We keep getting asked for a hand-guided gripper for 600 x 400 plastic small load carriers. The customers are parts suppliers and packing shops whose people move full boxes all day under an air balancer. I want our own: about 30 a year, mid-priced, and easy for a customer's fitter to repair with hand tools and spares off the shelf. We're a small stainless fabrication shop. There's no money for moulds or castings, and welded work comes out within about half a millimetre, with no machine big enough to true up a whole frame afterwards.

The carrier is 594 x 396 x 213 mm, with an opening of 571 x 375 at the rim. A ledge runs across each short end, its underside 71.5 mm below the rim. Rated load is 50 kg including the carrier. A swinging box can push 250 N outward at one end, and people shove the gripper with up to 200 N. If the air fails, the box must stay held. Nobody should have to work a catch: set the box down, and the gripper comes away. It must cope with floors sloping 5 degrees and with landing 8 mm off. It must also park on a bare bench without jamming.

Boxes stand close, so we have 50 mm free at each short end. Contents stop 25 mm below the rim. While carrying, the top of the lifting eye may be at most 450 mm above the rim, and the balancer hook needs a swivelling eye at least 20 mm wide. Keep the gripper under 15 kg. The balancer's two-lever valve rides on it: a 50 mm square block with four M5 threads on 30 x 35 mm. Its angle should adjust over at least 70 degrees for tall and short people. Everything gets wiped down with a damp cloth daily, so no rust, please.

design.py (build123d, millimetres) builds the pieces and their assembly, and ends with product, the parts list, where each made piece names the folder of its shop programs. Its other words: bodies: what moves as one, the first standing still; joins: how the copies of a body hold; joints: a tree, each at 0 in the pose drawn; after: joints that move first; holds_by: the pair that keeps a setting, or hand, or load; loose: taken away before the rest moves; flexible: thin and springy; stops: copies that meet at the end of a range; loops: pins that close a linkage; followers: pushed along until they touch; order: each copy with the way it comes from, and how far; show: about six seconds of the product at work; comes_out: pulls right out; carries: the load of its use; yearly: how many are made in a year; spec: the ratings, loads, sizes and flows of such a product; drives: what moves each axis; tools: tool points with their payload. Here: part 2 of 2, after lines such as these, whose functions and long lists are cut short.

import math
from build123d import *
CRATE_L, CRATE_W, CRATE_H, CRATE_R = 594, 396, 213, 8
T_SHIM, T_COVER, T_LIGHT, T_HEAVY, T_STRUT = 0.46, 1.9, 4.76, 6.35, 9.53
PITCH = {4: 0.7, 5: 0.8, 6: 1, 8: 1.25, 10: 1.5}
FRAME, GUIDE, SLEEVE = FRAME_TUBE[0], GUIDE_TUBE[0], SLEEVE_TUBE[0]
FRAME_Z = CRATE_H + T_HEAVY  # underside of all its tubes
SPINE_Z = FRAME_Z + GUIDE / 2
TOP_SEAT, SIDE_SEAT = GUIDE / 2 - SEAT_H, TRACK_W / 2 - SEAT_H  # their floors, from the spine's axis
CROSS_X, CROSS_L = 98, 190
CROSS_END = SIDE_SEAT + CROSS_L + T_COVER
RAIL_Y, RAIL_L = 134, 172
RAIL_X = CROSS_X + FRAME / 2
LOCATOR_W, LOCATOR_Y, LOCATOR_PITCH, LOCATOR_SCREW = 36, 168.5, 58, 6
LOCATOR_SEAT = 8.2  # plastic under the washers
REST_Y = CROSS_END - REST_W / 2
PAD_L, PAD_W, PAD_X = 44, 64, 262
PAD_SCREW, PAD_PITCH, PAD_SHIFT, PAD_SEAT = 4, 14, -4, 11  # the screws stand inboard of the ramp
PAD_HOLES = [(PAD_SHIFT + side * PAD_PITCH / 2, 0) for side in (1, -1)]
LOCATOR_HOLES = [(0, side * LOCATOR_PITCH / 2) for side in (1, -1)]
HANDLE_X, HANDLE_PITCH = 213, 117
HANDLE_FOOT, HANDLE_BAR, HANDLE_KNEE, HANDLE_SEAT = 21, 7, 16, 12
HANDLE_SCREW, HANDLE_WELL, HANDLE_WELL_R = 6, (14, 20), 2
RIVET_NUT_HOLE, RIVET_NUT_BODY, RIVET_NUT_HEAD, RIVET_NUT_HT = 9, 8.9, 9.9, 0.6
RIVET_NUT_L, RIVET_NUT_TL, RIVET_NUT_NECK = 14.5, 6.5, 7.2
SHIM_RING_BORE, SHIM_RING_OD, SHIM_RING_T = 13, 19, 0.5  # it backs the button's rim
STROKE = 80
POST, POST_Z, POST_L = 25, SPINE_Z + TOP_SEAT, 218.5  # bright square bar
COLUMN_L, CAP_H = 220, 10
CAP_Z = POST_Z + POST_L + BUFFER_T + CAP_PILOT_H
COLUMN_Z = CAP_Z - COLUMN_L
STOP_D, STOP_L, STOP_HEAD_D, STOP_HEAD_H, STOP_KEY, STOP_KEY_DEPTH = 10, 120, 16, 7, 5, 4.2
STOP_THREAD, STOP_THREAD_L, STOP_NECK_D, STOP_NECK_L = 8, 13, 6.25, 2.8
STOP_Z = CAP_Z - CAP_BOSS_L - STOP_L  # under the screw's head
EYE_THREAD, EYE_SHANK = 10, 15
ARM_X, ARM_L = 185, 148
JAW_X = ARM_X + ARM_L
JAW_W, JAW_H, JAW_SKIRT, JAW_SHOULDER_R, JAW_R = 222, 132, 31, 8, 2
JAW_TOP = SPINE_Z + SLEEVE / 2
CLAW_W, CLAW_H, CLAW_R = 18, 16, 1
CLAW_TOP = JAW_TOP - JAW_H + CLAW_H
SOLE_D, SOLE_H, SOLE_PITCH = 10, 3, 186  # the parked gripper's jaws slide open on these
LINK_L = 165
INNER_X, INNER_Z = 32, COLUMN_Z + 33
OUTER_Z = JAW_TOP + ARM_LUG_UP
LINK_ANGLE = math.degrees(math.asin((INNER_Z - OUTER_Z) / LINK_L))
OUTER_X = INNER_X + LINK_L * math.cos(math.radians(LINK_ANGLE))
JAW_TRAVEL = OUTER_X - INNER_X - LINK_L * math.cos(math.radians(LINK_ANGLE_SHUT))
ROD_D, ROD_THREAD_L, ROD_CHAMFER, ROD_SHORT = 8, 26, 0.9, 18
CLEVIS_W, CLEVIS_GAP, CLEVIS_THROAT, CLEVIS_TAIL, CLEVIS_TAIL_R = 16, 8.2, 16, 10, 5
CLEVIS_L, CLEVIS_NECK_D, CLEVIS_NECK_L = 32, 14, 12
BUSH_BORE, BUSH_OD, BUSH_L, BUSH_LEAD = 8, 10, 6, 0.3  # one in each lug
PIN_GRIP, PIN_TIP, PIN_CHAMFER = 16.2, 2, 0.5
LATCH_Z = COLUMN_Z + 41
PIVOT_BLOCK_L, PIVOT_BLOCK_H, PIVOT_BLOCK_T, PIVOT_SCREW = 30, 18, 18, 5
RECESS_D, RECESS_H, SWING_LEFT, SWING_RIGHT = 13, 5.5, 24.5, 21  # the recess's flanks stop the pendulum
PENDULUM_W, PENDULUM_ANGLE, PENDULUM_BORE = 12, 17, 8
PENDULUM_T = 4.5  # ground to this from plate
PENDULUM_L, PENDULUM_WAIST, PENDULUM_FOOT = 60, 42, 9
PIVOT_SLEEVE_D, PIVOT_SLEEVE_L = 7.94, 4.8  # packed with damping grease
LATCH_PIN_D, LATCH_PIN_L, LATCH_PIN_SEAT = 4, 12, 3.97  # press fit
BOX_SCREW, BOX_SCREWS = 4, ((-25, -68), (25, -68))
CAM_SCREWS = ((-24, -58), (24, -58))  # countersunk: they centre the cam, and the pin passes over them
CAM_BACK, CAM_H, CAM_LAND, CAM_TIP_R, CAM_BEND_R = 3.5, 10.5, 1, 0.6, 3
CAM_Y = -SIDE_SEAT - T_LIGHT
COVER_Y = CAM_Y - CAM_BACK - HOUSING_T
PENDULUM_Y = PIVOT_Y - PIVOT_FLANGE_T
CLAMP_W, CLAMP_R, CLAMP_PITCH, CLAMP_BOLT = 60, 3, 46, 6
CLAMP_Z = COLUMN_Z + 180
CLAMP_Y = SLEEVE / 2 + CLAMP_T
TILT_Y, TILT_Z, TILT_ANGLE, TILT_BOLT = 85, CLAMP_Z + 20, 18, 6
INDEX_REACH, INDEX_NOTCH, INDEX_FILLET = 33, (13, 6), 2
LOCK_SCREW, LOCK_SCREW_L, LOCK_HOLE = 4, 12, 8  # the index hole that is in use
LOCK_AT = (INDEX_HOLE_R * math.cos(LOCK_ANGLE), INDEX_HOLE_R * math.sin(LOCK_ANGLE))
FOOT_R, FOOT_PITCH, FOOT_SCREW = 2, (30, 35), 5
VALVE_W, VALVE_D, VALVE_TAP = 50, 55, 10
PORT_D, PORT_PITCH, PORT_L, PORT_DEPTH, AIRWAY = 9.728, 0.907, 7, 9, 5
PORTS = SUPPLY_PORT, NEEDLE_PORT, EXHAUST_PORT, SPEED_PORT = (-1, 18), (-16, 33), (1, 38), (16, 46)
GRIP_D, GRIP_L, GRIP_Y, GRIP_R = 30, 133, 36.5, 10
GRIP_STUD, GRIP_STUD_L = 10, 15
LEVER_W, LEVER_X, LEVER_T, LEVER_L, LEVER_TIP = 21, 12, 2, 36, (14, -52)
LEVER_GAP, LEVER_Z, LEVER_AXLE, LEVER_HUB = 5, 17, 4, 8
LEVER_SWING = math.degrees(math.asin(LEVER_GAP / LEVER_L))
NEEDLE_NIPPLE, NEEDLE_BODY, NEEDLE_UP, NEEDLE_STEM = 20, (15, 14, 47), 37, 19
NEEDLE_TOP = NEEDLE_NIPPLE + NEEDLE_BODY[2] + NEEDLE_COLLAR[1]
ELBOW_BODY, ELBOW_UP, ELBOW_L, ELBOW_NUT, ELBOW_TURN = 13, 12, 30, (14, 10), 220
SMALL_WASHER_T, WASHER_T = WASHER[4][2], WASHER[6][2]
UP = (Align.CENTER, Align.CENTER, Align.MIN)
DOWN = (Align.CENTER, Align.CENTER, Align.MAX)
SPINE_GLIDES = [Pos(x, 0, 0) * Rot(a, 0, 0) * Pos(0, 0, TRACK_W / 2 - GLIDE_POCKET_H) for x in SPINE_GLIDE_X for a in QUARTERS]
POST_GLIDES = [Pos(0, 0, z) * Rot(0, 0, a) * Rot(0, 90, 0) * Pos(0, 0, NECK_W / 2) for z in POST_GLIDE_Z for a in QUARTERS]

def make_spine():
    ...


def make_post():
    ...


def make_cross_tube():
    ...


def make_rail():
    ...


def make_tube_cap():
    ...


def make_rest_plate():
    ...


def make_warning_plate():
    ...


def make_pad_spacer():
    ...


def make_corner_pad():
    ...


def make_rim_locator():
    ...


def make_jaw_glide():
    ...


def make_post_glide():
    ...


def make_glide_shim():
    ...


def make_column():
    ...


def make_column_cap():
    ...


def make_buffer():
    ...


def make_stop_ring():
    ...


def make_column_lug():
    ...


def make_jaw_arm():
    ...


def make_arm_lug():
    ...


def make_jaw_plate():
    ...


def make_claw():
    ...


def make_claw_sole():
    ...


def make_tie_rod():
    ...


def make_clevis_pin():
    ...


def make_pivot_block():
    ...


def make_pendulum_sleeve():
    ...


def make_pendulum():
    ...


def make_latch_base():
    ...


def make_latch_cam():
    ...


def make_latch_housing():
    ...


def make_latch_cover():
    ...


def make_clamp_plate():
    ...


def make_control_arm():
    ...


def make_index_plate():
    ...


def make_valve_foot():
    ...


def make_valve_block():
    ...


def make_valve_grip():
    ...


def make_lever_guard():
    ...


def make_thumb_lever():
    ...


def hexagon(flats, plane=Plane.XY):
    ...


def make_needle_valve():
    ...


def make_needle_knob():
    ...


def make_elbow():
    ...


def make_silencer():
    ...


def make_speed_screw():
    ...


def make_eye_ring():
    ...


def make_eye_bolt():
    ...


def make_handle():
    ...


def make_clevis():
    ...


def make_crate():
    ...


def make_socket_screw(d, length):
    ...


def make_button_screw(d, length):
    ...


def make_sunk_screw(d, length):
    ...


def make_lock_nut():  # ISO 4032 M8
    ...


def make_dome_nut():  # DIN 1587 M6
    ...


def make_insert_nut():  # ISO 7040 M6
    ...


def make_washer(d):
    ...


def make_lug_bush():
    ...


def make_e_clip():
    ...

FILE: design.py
def make_stop_bolt():
    with BuildPart() as bolt:
        Cylinder(STOP_HEAD_D / 2, STOP_HEAD_H, align=DOWN)
        Cylinder(STOP_D / 2, STOP_L, align=UP)
        with Locations((0, 0, STOP_L)):
            Cylinder(STOP_NECK_D / 2, STOP_NECK_L, align=UP)
        with Locations((0, 0, STOP_L + STOP_NECK_L)):
            Cylinder(STOP_THREAD / 2, STOP_THREAD_L - STOP_NECK_L, align=UP)
        chamfer(bolt.edges().group_by(Axis.Z)[0] + bolt.edges().group_by(Axis.Z)[-1], 0.7)
        extrude(hexagon(STOP_KEY, Plane.XY.offset(-STOP_HEAD_H)), STOP_KEY_DEPTH, mode=Mode.SUBTRACT)
    return bolt.part


def make_shim_ring():  # DIN 988
    with BuildPart() as ring:
        Cylinder(SHIM_RING_OD / 2, SHIM_RING_T, align=UP)
        Hole(SHIM_RING_BORE / 2)
    return ring.part


def make_latch_pin():
    with BuildPart() as pin:
        Cylinder(LATCH_PIN_D / 2, LATCH_PIN_L, align=DOWN)
        chamfer(pin.edges().filter_by(GeomType.CIRCLE), 0.3)
    return pin.part


def make_rivet_nut():
    with BuildPart() as nut:
        Cylinder(RIVET_NUT_HEAD / 2, RIVET_NUT_HT, align=UP)
        Cylinder(RIVET_NUT_BODY / 2, RIVET_NUT_L - RIVET_NUT_HT, align=DOWN)
        chamfer(nut.edges().group_by(Axis.Z)[0], 0.4)
        with Locations((0, 0, RIVET_NUT_HT)):
            CounterBoreHole(HANDLE_SCREW / 2, RIVET_NUT_NECK / 2, RIVET_NUT_L - RIVET_NUT_TL)
    return nut.part


# ---------------------------------------------------------------- places

TO_FRONT, TO_REAR, TO_FLOOR = Rot(90, 0, 0), Rot(-90, 0, 0), Rot(180, 0, 0)
TO_RIGHT = Location(Plane.YZ)
SIDES = [Rot(0, 0, 0), Rot(0, 0, 180)]  # right, left
RAILS = [Pos(0, y, 0) * side for y in (-RAIL_Y, RAIL_Y) for side in SIDES]  # the front ones first
CROSSES = [Pos(x, 0, 0) * side for x in (CROSS_X, -CROSS_X) for side in SIDES]
PADS = [rail * Pos(PAD_X, 0, FRAME_Z - T_LIGHT) for rail in RAILS]
LOCATORS = [cross * Pos(0, LOCATOR_Y, CRATE_H) * Rot(0, 0, 90) for cross in CROSSES]
PAD_SEATS = [pad * TO_FLOOR * Pos(x, y, PAD_SEAT) for pad in PADS for x, y in PAD_HOLES]
LOCATOR_SEATS = [locator * TO_FLOOR * Pos(x, y, LOCATOR_SEAT) for locator in LOCATORS for x, y in LOCATOR_HOLES]
CLAWS = [side * Pos(JAW_X - CLAW_W / 2, 0, CLAW_TOP - CLAW_H / 2) * Rot(0, 0, 90) for side in SIDES]
HANDLES = [rail * Pos(HANDLE_X, 0, FRAME_Z + FRAME) for rail in RAILS]
LINKS = [side * Pos(INNER_X, 0, INNER_Z) * Rot(0, LINK_ANGLE, 0) for side in SIDES]
LINK_ENDS = [link * end for link in LINKS for end in (Pos(0, 0, 0), Pos(LINK_L, 0, 0) * Rot(0, 0, 180))]
PINS = [Pos(end.position) * TO_FRONT for end in LINK_ENDS]
PENDULUM = Pos(0, PENDULUM_Y, LATCH_Z) * Rot(0, PENDULUM_ANGLE, 0) * TO_FRONT
CLAMP_BOLTS = [Pos(x * CLAMP_PITCH / 2, 0, CLAMP_Z + z * CLAMP_PITCH / 2) for z in (1, -1) for x in (1, -1)]
TILT = Pos(0, TILT_Y, TILT_Z)
PENDANT = TILT * Rot(TILT_ANGLE, 0, 0)
VALVE = PENDANT * Pos(0, INDEX_REACH + T_LIGHT, 0)
VALVE_TOP = VALVE * Pos(0, 0, VALVE_W / 2)
NEEDLE = VALVE_TOP * Pos(*NEEDLE_PORT)
KNOB = NEEDLE * Pos(-NEEDLE_STEM, 0, NEEDLE_UP) * Rot(0, -90, 0)
ELBOWS = [place * Rot(0, 0, ELBOW_TURN) for place in (VALVE_TOP * Pos(*SUPPLY_PORT), NEEDLE * Pos(0, 0, NEEDLE_TOP))]
LEVERS = [VALVE * Pos(x, VALVE_D + LEVER_GAP, LEVER_Z) for x in (LEVER_X, -LEVER_X)]
FOOT_SCREWS = [(x * FOOT_PITCH[0] / 2, z * FOOT_PITCH[1] / 2) for z in (1, -1) for x in (1, -1)]


def pair(places, pitch):
    return [place * Pos(x * pitch / 2, 0, 0) for place in places for x in (1, -1)]


if __name__ == "__main__":
    cross_tube, rail, tube_cap, rest_plate, pad_spacer = make_cross_tube(), make_rail(), make_tube_cap(), make_rest_plate(), make_pad_spacer()
    corner_pad, rim_locator, handle, rivet_nut = make_corner_pad(), make_rim_locator(), make_handle(), make_rivet_nut()
    jaw_glide, post_glide, small_washer = make_jaw_glide(), make_post_glide(), make_washer(PAD_SCREW)
    shim_ring, glide_shim, claw_sole = make_shim_ring(), make_glide_shim(), make_claw_sole()
    jaw_arm, jaw_plate, claw, arm_lug, column_lug = make_jaw_arm(), make_jaw_plate(), make_claw(), make_arm_lug(), make_column_lug()
    tie_rod, clevis, lock_nut, clevis_pin, e_clip, bush = make_tie_rod(), make_clevis(), make_lock_nut(), make_clevis_pin(), make_e_clip(), make_lug_bush()
    clamp_plate, washer, dome_nut, thumb_lever, elbow = make_clamp_plate(), make_washer(CLAMP_BOLT), make_dome_nut(), make_thumb_lever(), make_elbow()
    pad_screw, locator_screw, handle_screw = make_socket_screw(PAD_SCREW, 16), make_socket_screw(LOCATOR_SCREW, 16), make_socket_screw(HANDLE_SCREW, 30)
    cam_screw, cover_screw, plate_screw = make_sunk_screw(BOX_SCREW, 8), make_button_screw(BOX_SCREW, 25), make_button_screw(HANDLE_SCREW, 16)
    clamp_bolt, foot_screw = make_socket_screw(CLAMP_BOLT, 75), make_socket_screw(FOOT_SCREW, 12)
    assembly = Compound(children=[
        Location((0, 0, SPINE_Z)) * make_spine(),  # Spine-1
        Location((0, 0, POST_Z)) * make_post(),  # Post-1
        *[place * Pos(0, SIDE_SEAT, FRAME_Z + FRAME / 2) * Rot(0, 0, 90) * cross_tube for place in CROSSES],  # Cross tube
        *[place * Pos(RAIL_X, 0, FRAME_Z + FRAME / 2) * rail for place in RAILS],  # Rail
        *[place * Pos(0, CROSS_END, FRAME_Z + FRAME / 2) * TO_FRONT * tube_cap for place in CROSSES],  # Tube cap
        *[place * Pos(RAIL_X + RAIL_L, 0, FRAME_Z + FRAME / 2) * TO_RIGHT * tube_cap for place in RAILS],  # Tube cap
        *[place * Pos(0, REST_Y, CRATE_H) * rest_plate for place in CROSSES],  # Rest plate
        *[place * pad_spacer for place in PADS],  # Pad spacer
        *[place * TO_FLOOR * corner_pad for place in PADS],  # Corner pad
        *[place * small_washer for place in PAD_SEATS],  # Small washer
        *[place * Pos(0, 0, SMALL_WASHER_T) * pad_screw for place in PAD_SEATS],  # Pad screw
        *[place * TO_FLOOR * rim_locator for place in LOCATORS],  # Rim locator
        *[place * Pos(0, 0, WASHER_T) * locator_screw for place in LOCATOR_SEATS],  # Locator screw
        *[place * rivet_nut for place in pair(HANDLES, HANDLE_PITCH)],  # Rivet nut
        *[place * handle for place in HANDLES[:2]],  # Handle
        *[place * Pos(0, 0, HANDLE_SEAT) * washer for place in pair(HANDLES[:2], HANDLE_PITCH)],  # Washer
        *[place * Pos(0, 0, HANDLE_SEAT + WASHER_T) * handle_screw for place in pair(HANDLES[:2], HANDLE_PITCH)],  # Handle screw
        HANDLES[2] * Pos(0, 0, RIVET_NUT_HT) * make_warning_plate(),  # Warning plate-1
        *[place * Pos(0, 0, RIVET_NUT_HT + T_COVER) * plate_screw for place in pair(HANDLES[2:3], HANDLE_PITCH)],  # Plate screw
        *[Pos(0, 0, SPINE_Z) * place * shim_ring for place in SPINE_GLIDES],  # Shim ring
        *[Pos(0, 0, SPINE_Z) * place * Pos(0, 0, SHIM_RING_T) * jaw_glide for place in SPINE_GLIDES],  # Jaw glide
        *[Pos(0, 0, POST_Z) * place * glide_shim for place in POST_GLIDES],  # Glide shim
        *[Pos(0, 0, POST_Z) * place * Pos(0, 0, T_SHIM) * post_glide for place in POST_GLIDES],  # Post glide
        Location((0, -SIDE_SEAT, LATCH_Z)) * TO_FRONT * make_latch_base(),  # Latch base-1
        Location((0, CAM_Y, LATCH_Z)) * TO_FRONT * make_latch_cam(),  # Latch cam-1
        *[Location((x, CAM_Y - CAM_BACK, LATCH_Z + z)) * TO_FRONT * cam_screw for x, z in CAM_SCREWS],  # Cam screw
        Location((0, CAM_Y - CAM_BACK, LATCH_Z)) * TO_FRONT * make_latch_housing(),  # Latch housing-1
        Location((0, COVER_Y, LATCH_Z)) * TO_FRONT * make_latch_cover(),  # Latch cover-1
        *[Location((x, COVER_Y - T_COVER, LATCH_Z + z)) * TO_FRONT * cover_screw for x, z in BOX_SCREWS],  # Cover screw
        Location((0, 0, COLUMN_Z)) * make_column(),  # Column-1
        Location((0, 0, CAP_Z)) * make_column_cap(),  # Column cap-1
        Location((0, 0, POST_Z + POST_L)) * make_buffer(),  # Buffer-1
        Location((0, 0, STOP_Z)) * make_stop_bolt(),  # Stop bolt-1
        Location((0, 0, STOP_Z)) * make_stop_ring(),  # Stop ring-1
        Location((0, 0, CAP_Z + CAP_H)) * make_eye_bolt(),  # Eye bolt-1
        Location((0, 0, CAP_Z + CAP_H)) * make_eye_ring(),  # Eye ring-1
        *[side * Pos(INNER_X, T_HEAVY / 2, INNER_Z) * TO_FRONT * column_lug for side in SIDES],  # Column lug
        Location((0, -SLEEVE / 2, LATCH_Z)) * TO_FRONT * make_pivot_block(),  # Pivot block-1
        Location((0, PENDULUM_Y, LATCH_Z)) * TO_FRONT * make_pendulum_sleeve(),  # Pendulum sleeve-1
        Location((0, PENDULUM_Y - PIVOT_SLEEVE_L, LATCH_Z)) * TO_FRONT * make_button_screw(PIVOT_SCREW, 16),  # Pendulum screw-1
        PENDULUM * make_pendulum(),  # Pendulum-1
        PENDULUM * Pos(0, -PENDULUM_L, PENDULUM_T) * make_latch_pin(),  # Latch pin-1
        *[side * Pos(ARM_X, 0, SPINE_Z) * jaw_arm for side in SIDES],  # Jaw arm
        *[side * Pos(JAW_X, 0, JAW_TOP - JAW_H) * TO_RIGHT * jaw_plate for side in SIDES],  # Jaw plate
        *[place * claw for place in CLAWS],  # Claw
        *[place * TO_FLOOR * Pos(0, 0, CLAW_H / 2) * claw_sole for place in pair(CLAWS, SOLE_PITCH)],  # Claw sole
        *[side * Pos(OUTER_X, T_HEAVY / 2, OUTER_Z) * TO_FRONT * Rot(0, 0, 90) * arm_lug for side in SIDES],  # Arm lug
        *[place * Pos(0, 0, -BUSH_L / 2) * bush for place in PINS],  # Lug bush
        *[link * Pos(ROD_SHORT, 0, 0) * TO_RIGHT * tie_rod for link in LINKS],  # Tie rod
        *[end * TO_FRONT * clevis for end in LINK_ENDS],  # Clevis
        *[end * Pos(CLEVIS_L, 0, 0) * TO_RIGHT * lock_nut for end in LINK_ENDS],  # Lock nut
        *[place * Pos(0, 0, -CLEVIS_W / 2) * clevis_pin for place in PINS],  # Clevis pin
        *[place * Pos(0, 0, PIN_GRIP - CLEVIS_W / 2) * e_clip for place in PINS],  # E-clip
        *[side * Pos(0, -SLEEVE / 2, CLAMP_Z) * TO_FRONT * clamp_plate for side in SIDES],  # Clamp plate
        *[place * Pos(0, CLAMP_Y + WASHER_T, 0) * TO_REAR * clamp_bolt for place in CLAMP_BOLTS],  # Clamp bolt
        *[place * Pos(0, -CLAMP_Y, 0) * TO_FRONT * washer for place in CLAMP_BOLTS],  # Washer
        *[place * Pos(0, -CLAMP_Y - WASHER_T, 0) * TO_FRONT * dome_nut for place in CLAMP_BOLTS],  # Dome nut
        TILT * Pos(-T_STRUT, 0, 0) * TO_RIGHT * make_control_arm(),  # Control arm-1
        TILT * Pos(-T_STRUT - WASHER_T, 0, 0) * Rot(0, -90, 0) * make_button_screw(TILT_BOLT, 30),  # Tilt bolt-1
        *[TILT * Pos(x, 0, 0) * TO_RIGHT * washer for x in (-T_STRUT - WASHER_T, T_HEAVY)],  # Washer
        *[place * washer for place in LOCATOR_SEATS],  # Washer
        *[place * Pos(0, CLAMP_Y, 0) * TO_REAR * washer for place in CLAMP_BOLTS],  # Washer
        TILT * Pos(T_HEAVY + WASHER_T, 0, 0) * TO_RIGHT * make_insert_nut(),  # Tilt nut-1
        TILT * Pos(T_HEAVY, *LOCK_AT) * TO_RIGHT * make_socket_screw(LOCK_SCREW, LOCK_SCREW_L),  # Lock screw-1
        PENDANT * TO_RIGHT * make_index_plate(),  # Index plate-1
        VALVE * TO_FRONT * make_valve_foot(),  # Valve foot-1
        *[VALVE * Pos(x, -T_LIGHT, z) * TO_FRONT * foot_screw for x, z in FOOT_SCREWS],  # Foot screw
        VALVE * make_valve_block(),  # Valve block-1
        VALVE * Pos(0, GRIP_Y, -VALVE_W / 2) * make_valve_grip(),  # Valve grip-1
        VALVE * make_lever_guard(),  # Lever guard-1
        *[place * thumb_lever for place in LEVERS],  # Thumb lever
        NEEDLE * make_needle_valve(),  # Needle valve-1
        KNOB * make_needle_knob(),  # Needle knob-1
        *[place * elbow for place in ELBOWS],  # Elbow
        VALVE_TOP * Pos(*EXHAUST_PORT) * make_silencer(),  # Silencer-1
        VALVE_TOP * Pos(*SPEED_PORT) * make_speed_screw(),  # Speed screw-1
        Location((0, 0, 0)) * make_crate(),  # Crate-1
    ])


def copies(name, *numbers):
    return [f"{name}-{n}" for n in numbers]


def each(name, count):
    return copies(name, *range(1, count + 1))


def made(folder, material="stainless steel 304", finish="stainless steel", **more):
    return {"folder": folder, "material": material, "finish": finish, **more}


def bought(name, material, finish, grams, **more):
    return {"bought": name, "material": material, "finish": finish, "grams": grams, **more}


def thread(male, d, start, end):
    return {"male": male, "d": d, "pitch": PITCH.get(d, PORT_PITCH), "from": list(start), "to": list(end)}


def put(what, way=None, travel=30):
    return {"put": what, "from": way, "travel": travel} if way else {"put": what}


def latch_path(seconds, *stations):
    return [{"move": {"lift": lift, "latch": swing}, "seconds": seconds, "steady": True} for lift, swing in stations]


def along(place, direction):
    """A direction of a placed piece, in the product's frame."""
    return list((place * Pos(direction)).position - place.position)


RIGHT, LEFT, REAR, FRONT, ABOVE, BELOW = [1, 0, 0], [-1, 0, 0], [0, 1, 0], [0, -1, 0], [0, 0, 1], [0, 0, -1]
PENDANT_VALVE = "air balancer pendant with two lever valves, G 1/8, 6 bar"
NEEDLE_VALVE = "needle valve G 1/8, brass, 10 bar"
SWIVEL_EYE = "swivel eye bolt VRS M10, 400 kg"
PORT_PLUG = [thread(True, PORT_D, (0, 0, 0), (0, 0, -PORT_L))]
HANDLE_WASHERS, CLAMP_WASHERS, LOCATOR_WASHERS = each("Washer", 4), each("Washer", 8)[4:], each("Washer", 18)[10:]
HEAD_WASHERS = each("Washer", 22)[18:]  # under the clamp bolts' heads: they keep the tips clear of the dome nuts' ends
PAD_WASHERS = each("Small washer", 8)
PAYLOAD = 50
HOOK_LOAD, HAND_LOAD, JAW_LOAD = 620, 200, 250  # N: crate and gripper on the hook; the operator's full push; a swinging crate against one jaw
LATCH_LOAD = 200  # N: frame and jaws, snatched at 2 g
LOCK_OUT = 360 * (LOCK_SCREW_L + 2) / PITCH[LOCK_SCREW]
TILT_RANGE = (-63, 66)  # free swing until the pendant meets something; it locks at each index step from -45 to 45
HOIST = 130  # takes the claws clear of the rim
LATCHED, IN_NOTCH = 15.6, -5.8  # column lift and pendulum swing with the pin in the heart's notch
PLUMB = -PENDULUM_ANGLE
SWING_RANGE = (PLUMB - SWING_RIGHT, PLUMB + SWING_LEFT)

product = {
    "name": "Mechanical crate gripper",
    "yearly": 30,
    "pieces": {
        "Spine": made("spine"),
        "Post": made("post"),
        "Cross tube": made("cross_tube"),
        "Rail": made("rail"),
        "Tube cap": made("tube_cap"),
        "Rest plate": made("rest_plate"),
        "Pad spacer": made("pad_spacer"),
        # Engraved in 5 mm letters: SLACK OPENS THE JAWS / LOWER ONLY WHERE THE / WHOLE BASE IS BORNE / KEEP FEET CLEAR
        "Warning plate": made("warning_plate"),
        "Corner pad": made("corner_pad", "acetal (POM)", "white plastic"),
        "Rim locator": made("rim_locator", "acetal (POM)", "white plastic"),
        "Jaw glide": made("jaw_glide", "phosphor bronze", "bronze"),
        "Post glide": made("post_glide", "acetal (POM)", "white plastic"),
        "Glide shim": made("glide_shim"),
        "Latch base": made("latch_base"),
        "Latch cam": made("latch_cam", "stainless steel 420"),
        "Latch housing": made("latch_housing", "acetal (POM)", "black plastic"),
        "Latch cover": made("latch_cover"),
        "Column": made("column"),
        "Column cap": made("column_cap"),
        "Buffer": made("buffer", "rubber NBR", "black rubber"),
        "Stop ring": made("stop_ring", "TPU", "#c8882a plastic"),  # 90 Shore A
        "Column lug": made("column_lug"),
        "Pivot block": made("pivot_block"),
        "Pendulum sleeve": made("pendulum_sleeve", "phosphor bronze", "bronze"),
        "Pendulum": made("pendulum"),
        "Jaw arm": made("jaw_arm"),
        "Jaw plate": made("jaw_plate"),
        "Claw": made("claw"),
        "Claw sole": made("claw_sole", "acetal (POM)", "black plastic"),
        "Arm lug": made("arm_lug"),
        "Tie rod": made("tie_rod", "stainless steel 303"),
        "Clevis pin": made("clevis_pin", "stainless steel 303"),
        "Clamp plate": made("clamp_plate"),
        "Control arm": made("control_arm"),
        "Index plate": made("index_plate"),
        "Valve foot": made("valve_foot"),
        # Dome nuts, and all screws but the lock screw, go on with medium threadlocker; air fittings with thread sealant.
        "Pad screw": {"bought": "ISO4762 M4x16", "finish": "stainless steel"},
        "Locator screw": {"bought": "ISO4762 M6x16", "finish": "stainless steel"},
        "Handle screw": {"bought": "ISO4762 M6x30", "finish": "stainless steel"},
        "Plate screw": {"bought": "ISO7380 M6x16", "finish": "stainless steel"},
        "Clamp bolt": {"bought": "ISO4762 M6x75", "finish": "stainless steel"},  # 5 N m
        "Foot screw": {"bought": "ISO4762 M5x12", "finish": "stainless steel"},
        "Lock screw": {"bought": "ISO4762 M4x12", "finish": "stainless steel"},
        "Cam screw": {"bought": "ISO10642 M4x8", "finish": "stainless steel"},
        "Cover screw": {"bought": "ISO7380 M4x25", "finish": "stainless steel"},
        "Pendulum screw": {"bought": "ISO7380 M5x16", "finish": "stainless steel"},  # 2 N m, on the sleeve: the pendulum stays free
        "Tilt bolt": {"bought": "ISO7380 M6x30", "finish": "stainless steel"},
        "Lock nut": {"bought": "ISO4032 M8", "finish": "stainless steel"},
        "Dome nut": {"bought": "DIN1587 M6", "finish": "stainless steel"},
        "Tilt nut": {"bought": "ISO7040 M6", "finish": "stainless steel"},
        "Washer": {"bought": "ISO7089 M6", "finish": "stainless steel"},
        "Small washer": {"bought": "ISO7089 M4", "finish": "stainless steel"},
        "E-clip": {"bought": "DIN6799 6", "finish": "stainless steel", "flexible": True},
        # The stop bolt is drawn against its shoulder at 6 N m; nothing twists it, since the column can't turn.
        "Stop bolt": bought("shoulder screw 10 x 120, M8, sizes as ISO 7379, stainless A2", "stainless steel 304", "stainless steel", 89, threads=[
            thread(True, STOP_THREAD, (0, 0, STOP_L + STOP_NECK_L), (0, 0, STOP_L + STOP_THREAD_L))]),
        "Shim ring": bought("shim ring 13 x 19 x 0.5, stainless, DIN 988", "stainless steel 304", "stainless steel", 0.6),
        "Latch pin": bought("hardened dowel pin 4 m6 x 12, stainless C1, ISO 8734", "stainless steel 420, hardened", "ground steel", 1.2),
        "Lug bush": bought("plain bush 8 x 10 x 6, acetal", "acetal (POM)", "white plastic", 0.2),
        "Rivet nut": bought("blind rivet nut M6, reduced head, sheet 0.5-3, stainless", "stainless steel 304", "stainless steel", 3.4, threads=[
            thread(False, HANDLE_SCREW, (0, 0, RIVET_NUT_HT + RIVET_NUT_TL - RIVET_NUT_L), (0, 0, RIVET_NUT_HT - RIVET_NUT_L))]),
        "Clevis": bought("clevis DIN 71752 G 8 x 16, M8, stainless", "stainless steel 303", "stainless steel", 37, threads=[
            thread(False, ROD_D, (CLEVIS_L, 0, 0), (CLEVIS_THROAT, 0, 0))]),
        "Handle": bought("bow handle 137 x 25 x 42, holes 117 apart, M6", "PA6-GF30", "#46546e plastic", 60),
        "Eye bolt": bought(SWIVEL_EYE, "alloy steel 42CrMo4", "zinc steel", 30, threads=[thread(True, EYE_THREAD, (0, 0, 0), (0, 0, -EYE_SHANK))]),
        "Eye ring": bought(SWIVEL_EYE, "alloy steel 42CrMo4", "#dc8fd6 paint", 80),
        "Valve block": bought(PENDANT_VALVE, "aluminium 6061-T6", "#27324a paint", 330, threads=[
            *[thread(False, FOOT_SCREW, (x, 0, z), (x, VALVE_TAP, z)) for x, z in FOOT_SCREWS],
            *[thread(False, PORT_D, (x, y, VALVE_W / 2), (x, y, VALVE_W / 2 - PORT_DEPTH)) for x, y in PORTS],
            thread(False, GRIP_STUD, (0, GRIP_Y, -VALVE_W / 2), (0, GRIP_Y, GRIP_STUD_L - VALVE_W / 2))]),
        "Valve grip": bought(PENDANT_VALVE, "PA6", "#3b4556 plastic", 100, threads=[thread(True, GRIP_STUD, (0, 0, 0), (0, 0, GRIP_STUD_L))]),
        "Lever guard": bought(PENDANT_VALVE, "steel DC01", "zinc steel", 75),
        "Thumb lever": bought(PENDANT_VALVE, "steel DC01", "zinc steel", 24),
        "Needle valve": bought(NEEDLE_VALVE, "brass", "brass", 90, threads=[
            *PORT_PLUG, thread(False, PORT_D, (0, 0, NEEDLE_TOP), (0, 0, NEEDLE_TOP - PORT_DEPTH))]),
        "Needle knob": bought(NEEDLE_VALVE, "aluminium 6061-T6", "aluminium", 13),
        "Elbow": bought("compression elbow R 1/8 for 6 mm tube, brass", "brass", "brass", 30, threads=PORT_PLUG),
        "Silencer": bought("exhaust silencer G 1/8, nickel-plated", "brass", "nickel", 12, threads=PORT_PLUG),
        "Speed screw": bought("exhaust throttle screw G 1/8, brass", "brass", "brass", 17, threads=PORT_PLUG),
        "Crate": bought("small load carrier VDA R-KLT 6422, conductive", "PP", "#303a46 plastic", 2600, prop=True),
    },
    "bodies": {
        "crate": ["Crate-1"],
        "frame": [
            "Spine-1", "Post-1", "Latch base-1", "Latch cam-1", "Latch housing-1", "Latch cover-1", "Buffer-1", *each("Cam screw", 2), *each("Cover screw", 2),
            *[c for name in ("Cross tube", "Rail", "Rest plate", "Pad spacer", "Corner pad", "Rim locator", "Handle screw") for c in each(name, 4)],
            *[c for name in ("Tube cap", "Pad screw", "Locator screw", "Rivet nut") for c in each(name, 8)],
            *PAD_WASHERS, *HANDLE_WASHERS, *LOCATOR_WASHERS, *each("Handle", 2), "Warning plate-1", *each("Plate screw", 2),
            *each("Jaw glide", 16), *each("Shim ring", 16), *each("Post glide", 8), *each("Glide shim", 8)],
        "column": [
            "Column-1", "Column cap-1", "Stop bolt-1", "Stop ring-1", "Eye bolt-1", *each("Column lug", 2), *copies("Lug bush", 1, 3),
            "Pivot block-1", "Pendulum sleeve-1", "Pendulum screw-1", *each("Clamp plate", 2), *each("Clamp bolt", 4),
            *CLAMP_WASHERS, *HEAD_WASHERS, *copies("Washer", 9, 10), *each("Dome nut", 4), "Control arm-1", "Tilt bolt-1", "Tilt nut-1"],
        "eye": ["Eye ring-1"],
        "pendulum": ["Pendulum-1", "Latch pin-1"],
        "right jaw": ["Jaw arm-1", "Jaw plate-1", "Claw-1", "Arm lug-1", "Lug bush-2", *copies("Claw sole", 1, 2)],
        "left jaw": ["Jaw arm-2", "Jaw plate-2", "Claw-2", "Arm lug-2", "Lug bush-4", *copies("Claw sole", 3, 4)],
        "right rod": ["Tie rod-1", *[c for name in ("Clevis", "Lock nut", "Clevis pin", "E-clip") for c in copies(name, 1, 2)]],
        "left rod": ["Tie rod-2", *[c for name in ("Clevis", "Lock nut", "Clevis pin", "E-clip") for c in copies(name, 3, 4)]],
        "lock screw": ["Lock screw-1"],
        "pendant": [
            "Index plate-1", "Valve foot-1", *each("Foot screw", 4), "Valve block-1", "Valve grip-1", "Lever guard-1",
            "Needle valve-1", *each("Elbow", 2), "Silencer-1", "Speed screw-1"],
        "needle knob": ["Needle knob-1"],
        "up lever": ["Thumb lever-1"],
        "down lever": ["Thumb lever-2"],
    },
    "joins": [
        # Frame, column and jaws are each tacked in a fixture that holds them to 0.5, and dressed inside the sleeves after welding.
        # All welds are TIG with 308L filler, ground flush at the caps; their beads are not drawn
        ["Post-1", "Spine-1", "weld"],
        ["Latch base-1", "Spine-1", "weld"],
        *[[f"Cross tube-{n}", "Spine-1", "weld"] for n in (1, 2, 3, 4)],
        *[[f"Rail-{n}", f"Cross tube-{cross}", "weld"] for n, cross in ((1, 2), (2, 4), (3, 1), (4, 3))],
        *[[f"Tube cap-{n}", f"Cross tube-{n}", "weld"] for n in (1, 2, 3, 4)],
        *[[f"Tube cap-{n + 4}", f"Rail-{n}", "weld"] for n in (1, 2, 3, 4)],
        *[[f"Rest plate-{n}", f"Cross tube-{n}", "weld"] for n in (1, 2, 3, 4)],
        *[[f"Pad spacer-{n}", f"Rail-{n}", "weld"] for n in (1, 2, 3, 4)],
        *[[copy, "Column-1", "weld"] for copy in ("Column cap-1", "Column lug-1", "Column lug-2", "Pivot block-1")],
        *[[f"{a}-{n}", f"{b}-{n}", "weld"] for a, b in (("Jaw plate", "Jaw arm"), ("Claw", "Jaw plate"), ("Arm lug", "Jaw arm")) for n in (1, 2)],
        ["Control arm-1", "Clamp plate-2", "weld"],
        ["Valve foot-1", "Index plate-1", "weld"],
        *[[f"Rivet nut-{n}", f"Rail-{(n + 1) // 2}", "crimp"] for n in range(1, 9)],
        *[[copy, "Spine-1", "press"] for copy in each("Jaw glide", 16)],
        *[[copy, "Post-1", "press"] for copy in each("Post glide", 8)],
        *[[f"Lug bush-{n}", lug_copy, "press"] for n, lug_copy in enumerate(("Column lug-1", "Arm lug-1", "Column lug-2", "Arm lug-2"), 1)],
        *[[f"E-clip-{n}", f"Clevis pin-{n}", "snap"] for n in (1, 2, 3, 4)],
        *[[f"Claw sole-{n}", f"Claw-{(n + 1) // 2}", "press"] for n in (1, 2, 3, 4)],
        ["Latch pin-1", "Pendulum-1", "press"],
        ["Stop ring-1", "Stop bolt-1", "press"],
        ["Buffer-1", "Post-1", "glue"],
    ],

    "joints": [
        {"name": "hoist", "type": "slide", "on": "crate", "moves": "frame", "at": [0, 0, CRATE_H], "axis": ABOVE, "range": [0, HOIST], "loose": True},
        {"name": "lift", "type": "slide", "on": "frame", "moves": "column", "at": [0, 0, COLUMN_Z], "axis": ABOVE, "range": [0, STROKE], "holds_by": "load"},
        {"name": "swivel", "type": "hinge", "on": "column", "moves": "eye", "at": [0, 0, CAP_Z + CAP_H], "axis": ABOVE},
        {"name": "right rod", "type": "hinge", "on": "column", "moves": "right rod", "at": [INNER_X, 0, INNER_Z], "axis": REAR},
        {"name": "left rod", "type": "hinge", "on": "column", "moves": "left rod", "at": [-INNER_X, 0, INNER_Z], "axis": FRONT},
        {"name": "right jaw", "type": "slide", "on": "frame", "moves": "right jaw", "at": [ARM_X, 0, SPINE_Z], "axis": LEFT},
        {"name": "left jaw", "type": "slide", "on": "frame", "moves": "left jaw", "at": [-ARM_X, 0, SPINE_Z], "axis": RIGHT},
        {"name": "latch", "type": "hinge", "on": "column", "moves": "pendulum", "at": [0, PENDULUM_Y, LATCH_Z], "axis": REAR, "range": list(SWING_RANGE), "after": {"lift": STROKE}},
        {"name": "lock", "type": "screw", "on": "column", "moves": "lock screw", "at": [0, TILT_Y + LOCK_AT[0], TILT_Z + LOCK_AT[1]], "axis": RIGHT,
         "pitch": PITCH[LOCK_SCREW], "range": [0, LOCK_OUT], "comes_out": True},
        {"name": "tilt", "type": "hinge", "on": "column", "moves": "pendant", "at": [0, TILT_Y, TILT_Z], "axis": RIGHT, "range": list(TILT_RANGE),
         "after": {"lock": LOCK_OUT}, "holds_by": ["Index plate-1", "Lock screw-1"]},
        {"name": "needle", "type": "hinge", "on": "pendant", "moves": "needle knob", "at": list(KNOB.position), "axis": LEFT, "holds_by": ["Needle knob-1", "Needle valve-1"]},
        # Springs inside the bought valve return the levers.
        *[{"name": name, "type": "hinge", "on": "pendant", "moves": name, "at": list(place.position), "axis": LEFT, "range": [0, LEVER_SWING], "holds_by": "hand"}
          for name, place in zip(("up lever", "down lever"), LEVERS)],
    ],
    "stops": [
        {"joint": "lift", "at": 0, "between": ["Column cap-1", "Buffer-1"]},
        {"joint": "lift", "at": LATCHED, "between": ["Latch pin-1", "Latch cam-1"]},  # on every second lift, with the pendulum at IN_NOTCH
        {"joint": "lift", "at": STROKE, "between": ["Stop ring-1", "Post-1"]},
        *[{"joint": "latch", "at": swing, "between": ["Pendulum-1", "Pivot block-1"]} for swing in SWING_RANGE],
    ],
    "followers": [{"joint": "latch", "between": ["Latch pin-1", "Latch cam-1"], "toward": -1}],
    "loops": [
        {"between": ["right rod", "right jaw"], "at": [OUTER_X, 0, OUTER_Z], "axis": REAR},
        {"between": ["left rod", "left jaw"], "at": [-OUTER_X, 0, OUTER_Z], "axis": REAR},
    ],
    "order": [
        put(["Spine-1"]),
        put(["Post-1"], ABOVE),
        put(copies("Cross tube", 1, 3), REAR),
        put(copies("Cross tube", 2, 4), FRONT),
        put(copies("Rail", 1, 3), RIGHT),
        put(copies("Rail", 2, 4), LEFT),
        put(copies("Tube cap", 1, 3), REAR),
        put(copies("Tube cap", 2, 4), FRONT),
        put(copies("Tube cap", 5, 7), RIGHT),
        put(copies("Tube cap", 6, 8), LEFT),
        put(each("Rest plate", 4) + each("Pad spacer", 4), BELOW),
        put(["Latch base-1"], FRONT),
        put(each("Rivet nut", 8), ABOVE),
        *[put(each(name, 16)[k::4], along(SPINE_GLIDES[k], ABOVE), 10) for k in range(4) for name in ("Shim ring", "Jaw glide")],
        *[put(each(name, 8)[k::4], along(POST_GLIDES[k], ABOVE), 10) for k in range(4) for name in ("Glide shim", "Post glide")],
        put(each("Corner pad", 4) + each("Rim locator", 4), BELOW),
        put(PAD_WASHERS + LOCATOR_WASHERS, BELOW),
        put(each("Pad screw", 8) + each("Locator screw", 8), BELOW),
        *[step for n, out, chamfered in ((1, RIGHT, FRONT), (2, LEFT, REAR)) for step in (
            {"group": f"jaw {n}", "steps": [
                put([f"Jaw plate-{n}"]),
                put([f"Jaw arm-{n}", f"Claw-{n}"], [-v for v in out]),
                put([f"Arm lug-{n}"], ABOVE),
                put([f"Lug bush-{2 * n}"], chamfered),
                put(copies("Claw sole", 2 * n - 1, 2 * n), BELOW)]},
            put([f"@jaw {n}"], out, ARM_L))],
        {"group": "column", "steps": [
            put(["Column-1"]),
            put(["Column cap-1"], ABOVE),
            put(["Column lug-1"], RIGHT),
            put(["Column lug-2"], LEFT),
            put(["Pivot block-1"], FRONT),
            put(["Lug bush-1"], FRONT),
            put(["Lug bush-3"], REAR)]},
        put(["Buffer-1"], ABOVE),
        put(["@column"], ABOVE, COLUMN_L + 10),
        {"group": "stop", "steps": [put(["Stop bolt-1"]), put(["Stop ring-1"], ABOVE, STOP_L + 20)]},
        put(["@stop"], BELOW, POST_L + GUIDE),
        *[step for n, link in enumerate(LINKS, 1) for step in (
            {"group": f"rod {n}", "steps": [
                put([f"Tie rod-{n}"]),
                put([f"Lock nut-{2 * n - 1}"], along(link, LEFT)),
                put([f"Lock nut-{2 * n}"], along(link, RIGHT)),
                put([f"Clevis-{2 * n - 1}"], along(link, LEFT)),
                put([f"Clevis-{2 * n}"], along(link, RIGHT))]},
            put([f"@rod {n}"], ABOVE, 40))],
        put(each("Clevis pin", 4), REAR),
        put(each("E-clip", 4), ABOVE, 15),
        put(["Latch cam-1"], FRONT),
        put(each("Cam screw", 2), FRONT),
        put(["Pendulum sleeve-1"], FRONT),
        {"group": "pendulum", "steps": [put(["Pendulum-1"]), put(["Latch pin-1"], REAR)]},
        put(["@pendulum"], FRONT),
        put(["Pendulum screw-1"], FRONT),
        put(["Latch housing-1"], FRONT),
        put(["Latch cover-1"], FRONT),
        put(each("Cover screw", 2), FRONT),
        put(each("Handle", 2), ABOVE),
        put(HANDLE_WASHERS, ABOVE, 40),
        put(each("Handle screw", 4), ABOVE, 60),
        put(["Warning plate-1"], ABOVE),
        put(each("Plate screw", 2), ABOVE),
        put(["Eye bolt-1", "Eye ring-1"], ABOVE),
        {"group": "clamp", "steps": [put(["Clamp plate-2"]), put(["Control arm-1"], REAR)]},
        put(["@clamp"], REAR),
        put(["Clamp plate-1"], FRONT),
        put(HEAD_WASHERS, REAR),
        put(each("Clamp bolt", 4), REAR, 80),
        put(CLAMP_WASHERS, FRONT),
        put(each("Dome nut", 4), FRONT),
        {"group": "pendant", "steps": [
            put(["Index plate-1"]),
            put(["Valve foot-1"], along(VALVE, REAR)),
            put(["Valve block-1", "Valve grip-1", "Lever guard-1", *each("Thumb lever", 2)], along(VALVE, REAR)),
            put(each("Foot screw", 4), along(VALVE, FRONT)),
            # The supply elbow is screwed in while its outlet can still sweep the block; the needle valve turns above the others.
            put(["Elbow-1"], along(VALVE, ABOVE)),
            put(["Silencer-1", "Speed screw-1"], along(VALVE, ABOVE)),
            put(["Needle valve-1", "Needle knob-1"], along(VALVE, ABOVE)),
            put(["Elbow-2"], along(VALVE, ABOVE))]},
        put(["@pendant"], RIGHT, 70),
        put(["Washer-9"], LEFT),
        put(["Tilt bolt-1"], LEFT),
        put(["Washer-10"], RIGHT),
        put(["Tilt nut-1"], RIGHT),
        put(["Lock screw-1"], RIGHT),
        put(["Crate-1"], BELOW, 120),
    ],
    "show": [
        # First lift: the pin leaves the step for the notch, and the gripper comes off with open jaws.
        *latch_path(0.12, (6.8, 0.1), (8.3, -0.5), (9.3, -1.5), (11, IN_NOTCH), (LATCHED, IN_NOTCH)),
        {"move": {"hoist": HOIST, "latch": IN_NOTCH, "swivel": 90, "up lever": LEVER_SWING}, "seconds": 1},
        {"move": {"hoist": 0, "latch": IN_NOTCH, "swivel": 0, "up lever": 0, "down lever": LEVER_SWING}, "seconds": 1},
        # Set down: the pin drops past the horn and hangs plumb.
        *latch_path(0.12, (6, IN_NOTCH), (4, -7), (0, PLUMB)),
        # Second lift: the pin runs up the right flank, and the jaws shut under the ledges.
        {"move": {"lift": 12.5, "latch": PLUMB, "down lever": 0, "up lever": LEVER_SWING}, "seconds": 0.2},
        *latch_path(0.25, (21, -25.2), (38.5, -36.7), (47.5, -36.7), (55, PLUMB), (STROKE, PLUMB)),
        {"move": {"latch": PLUMB, "up lever": 0}, "seconds": 0.5},
        # Set down again: the jaws open, and the pin comes down the left slope to the step.
        *latch_path(0.4, (37.8, PLUMB), (12.5, 5.8)),
        *latch_path(0.1, (9.5, 6.5), (4, 6.5), (0, 0)),
    ],
    "drives": [],  # it has no motor: the hoist shuts it, and the column's weight opens it
    "tools": [{"on": f"Claw-{n}", "at": [side * (JAW_X - CLAW_W / 2), 0, CLAW_TOP], "payload_kg": PAYLOAD / 2} for n, side in ((1, 1), (2, -1))],
    "carries": [{"on": each("Claw", 2), "newtons": round(9.81 * PAYLOAD)}],
    "spec": {
        "grams": 12700,
        # The jaws hook and don't squeeze. What hangs keeps each shut: with 400 N under the rated load, 80 N under an empty crate.
        "work": [{"drive": "lift", "by": "fluid", "out": "right jaw", "travel": round(JAW_TRAVEL), "newtons": JAW_LOAD, "rated": HOOK_LOAD}],
        "loads": [
            {"on": "Eye ring-1", "newtons": HOOK_LOAD, "way": ABOVE},
            {"on": "Valve grip-1", "newtons": HAND_LOAD, "way": FRONT},
            {"on": "Valve grip-1", "newtons": HAND_LOAD, "way": RIGHT},
            {"on": "Claw-1", "newtons": JAW_LOAD, "way": RIGHT},
            {"on": "Latch pin-1", "newtons": LATCH_LOAD, "way": along(PENDULUM, FRONT)},
            {"on": "Handle-1", "newtons": HAND_LOAD, "way": REAR},
        ],
    },
}
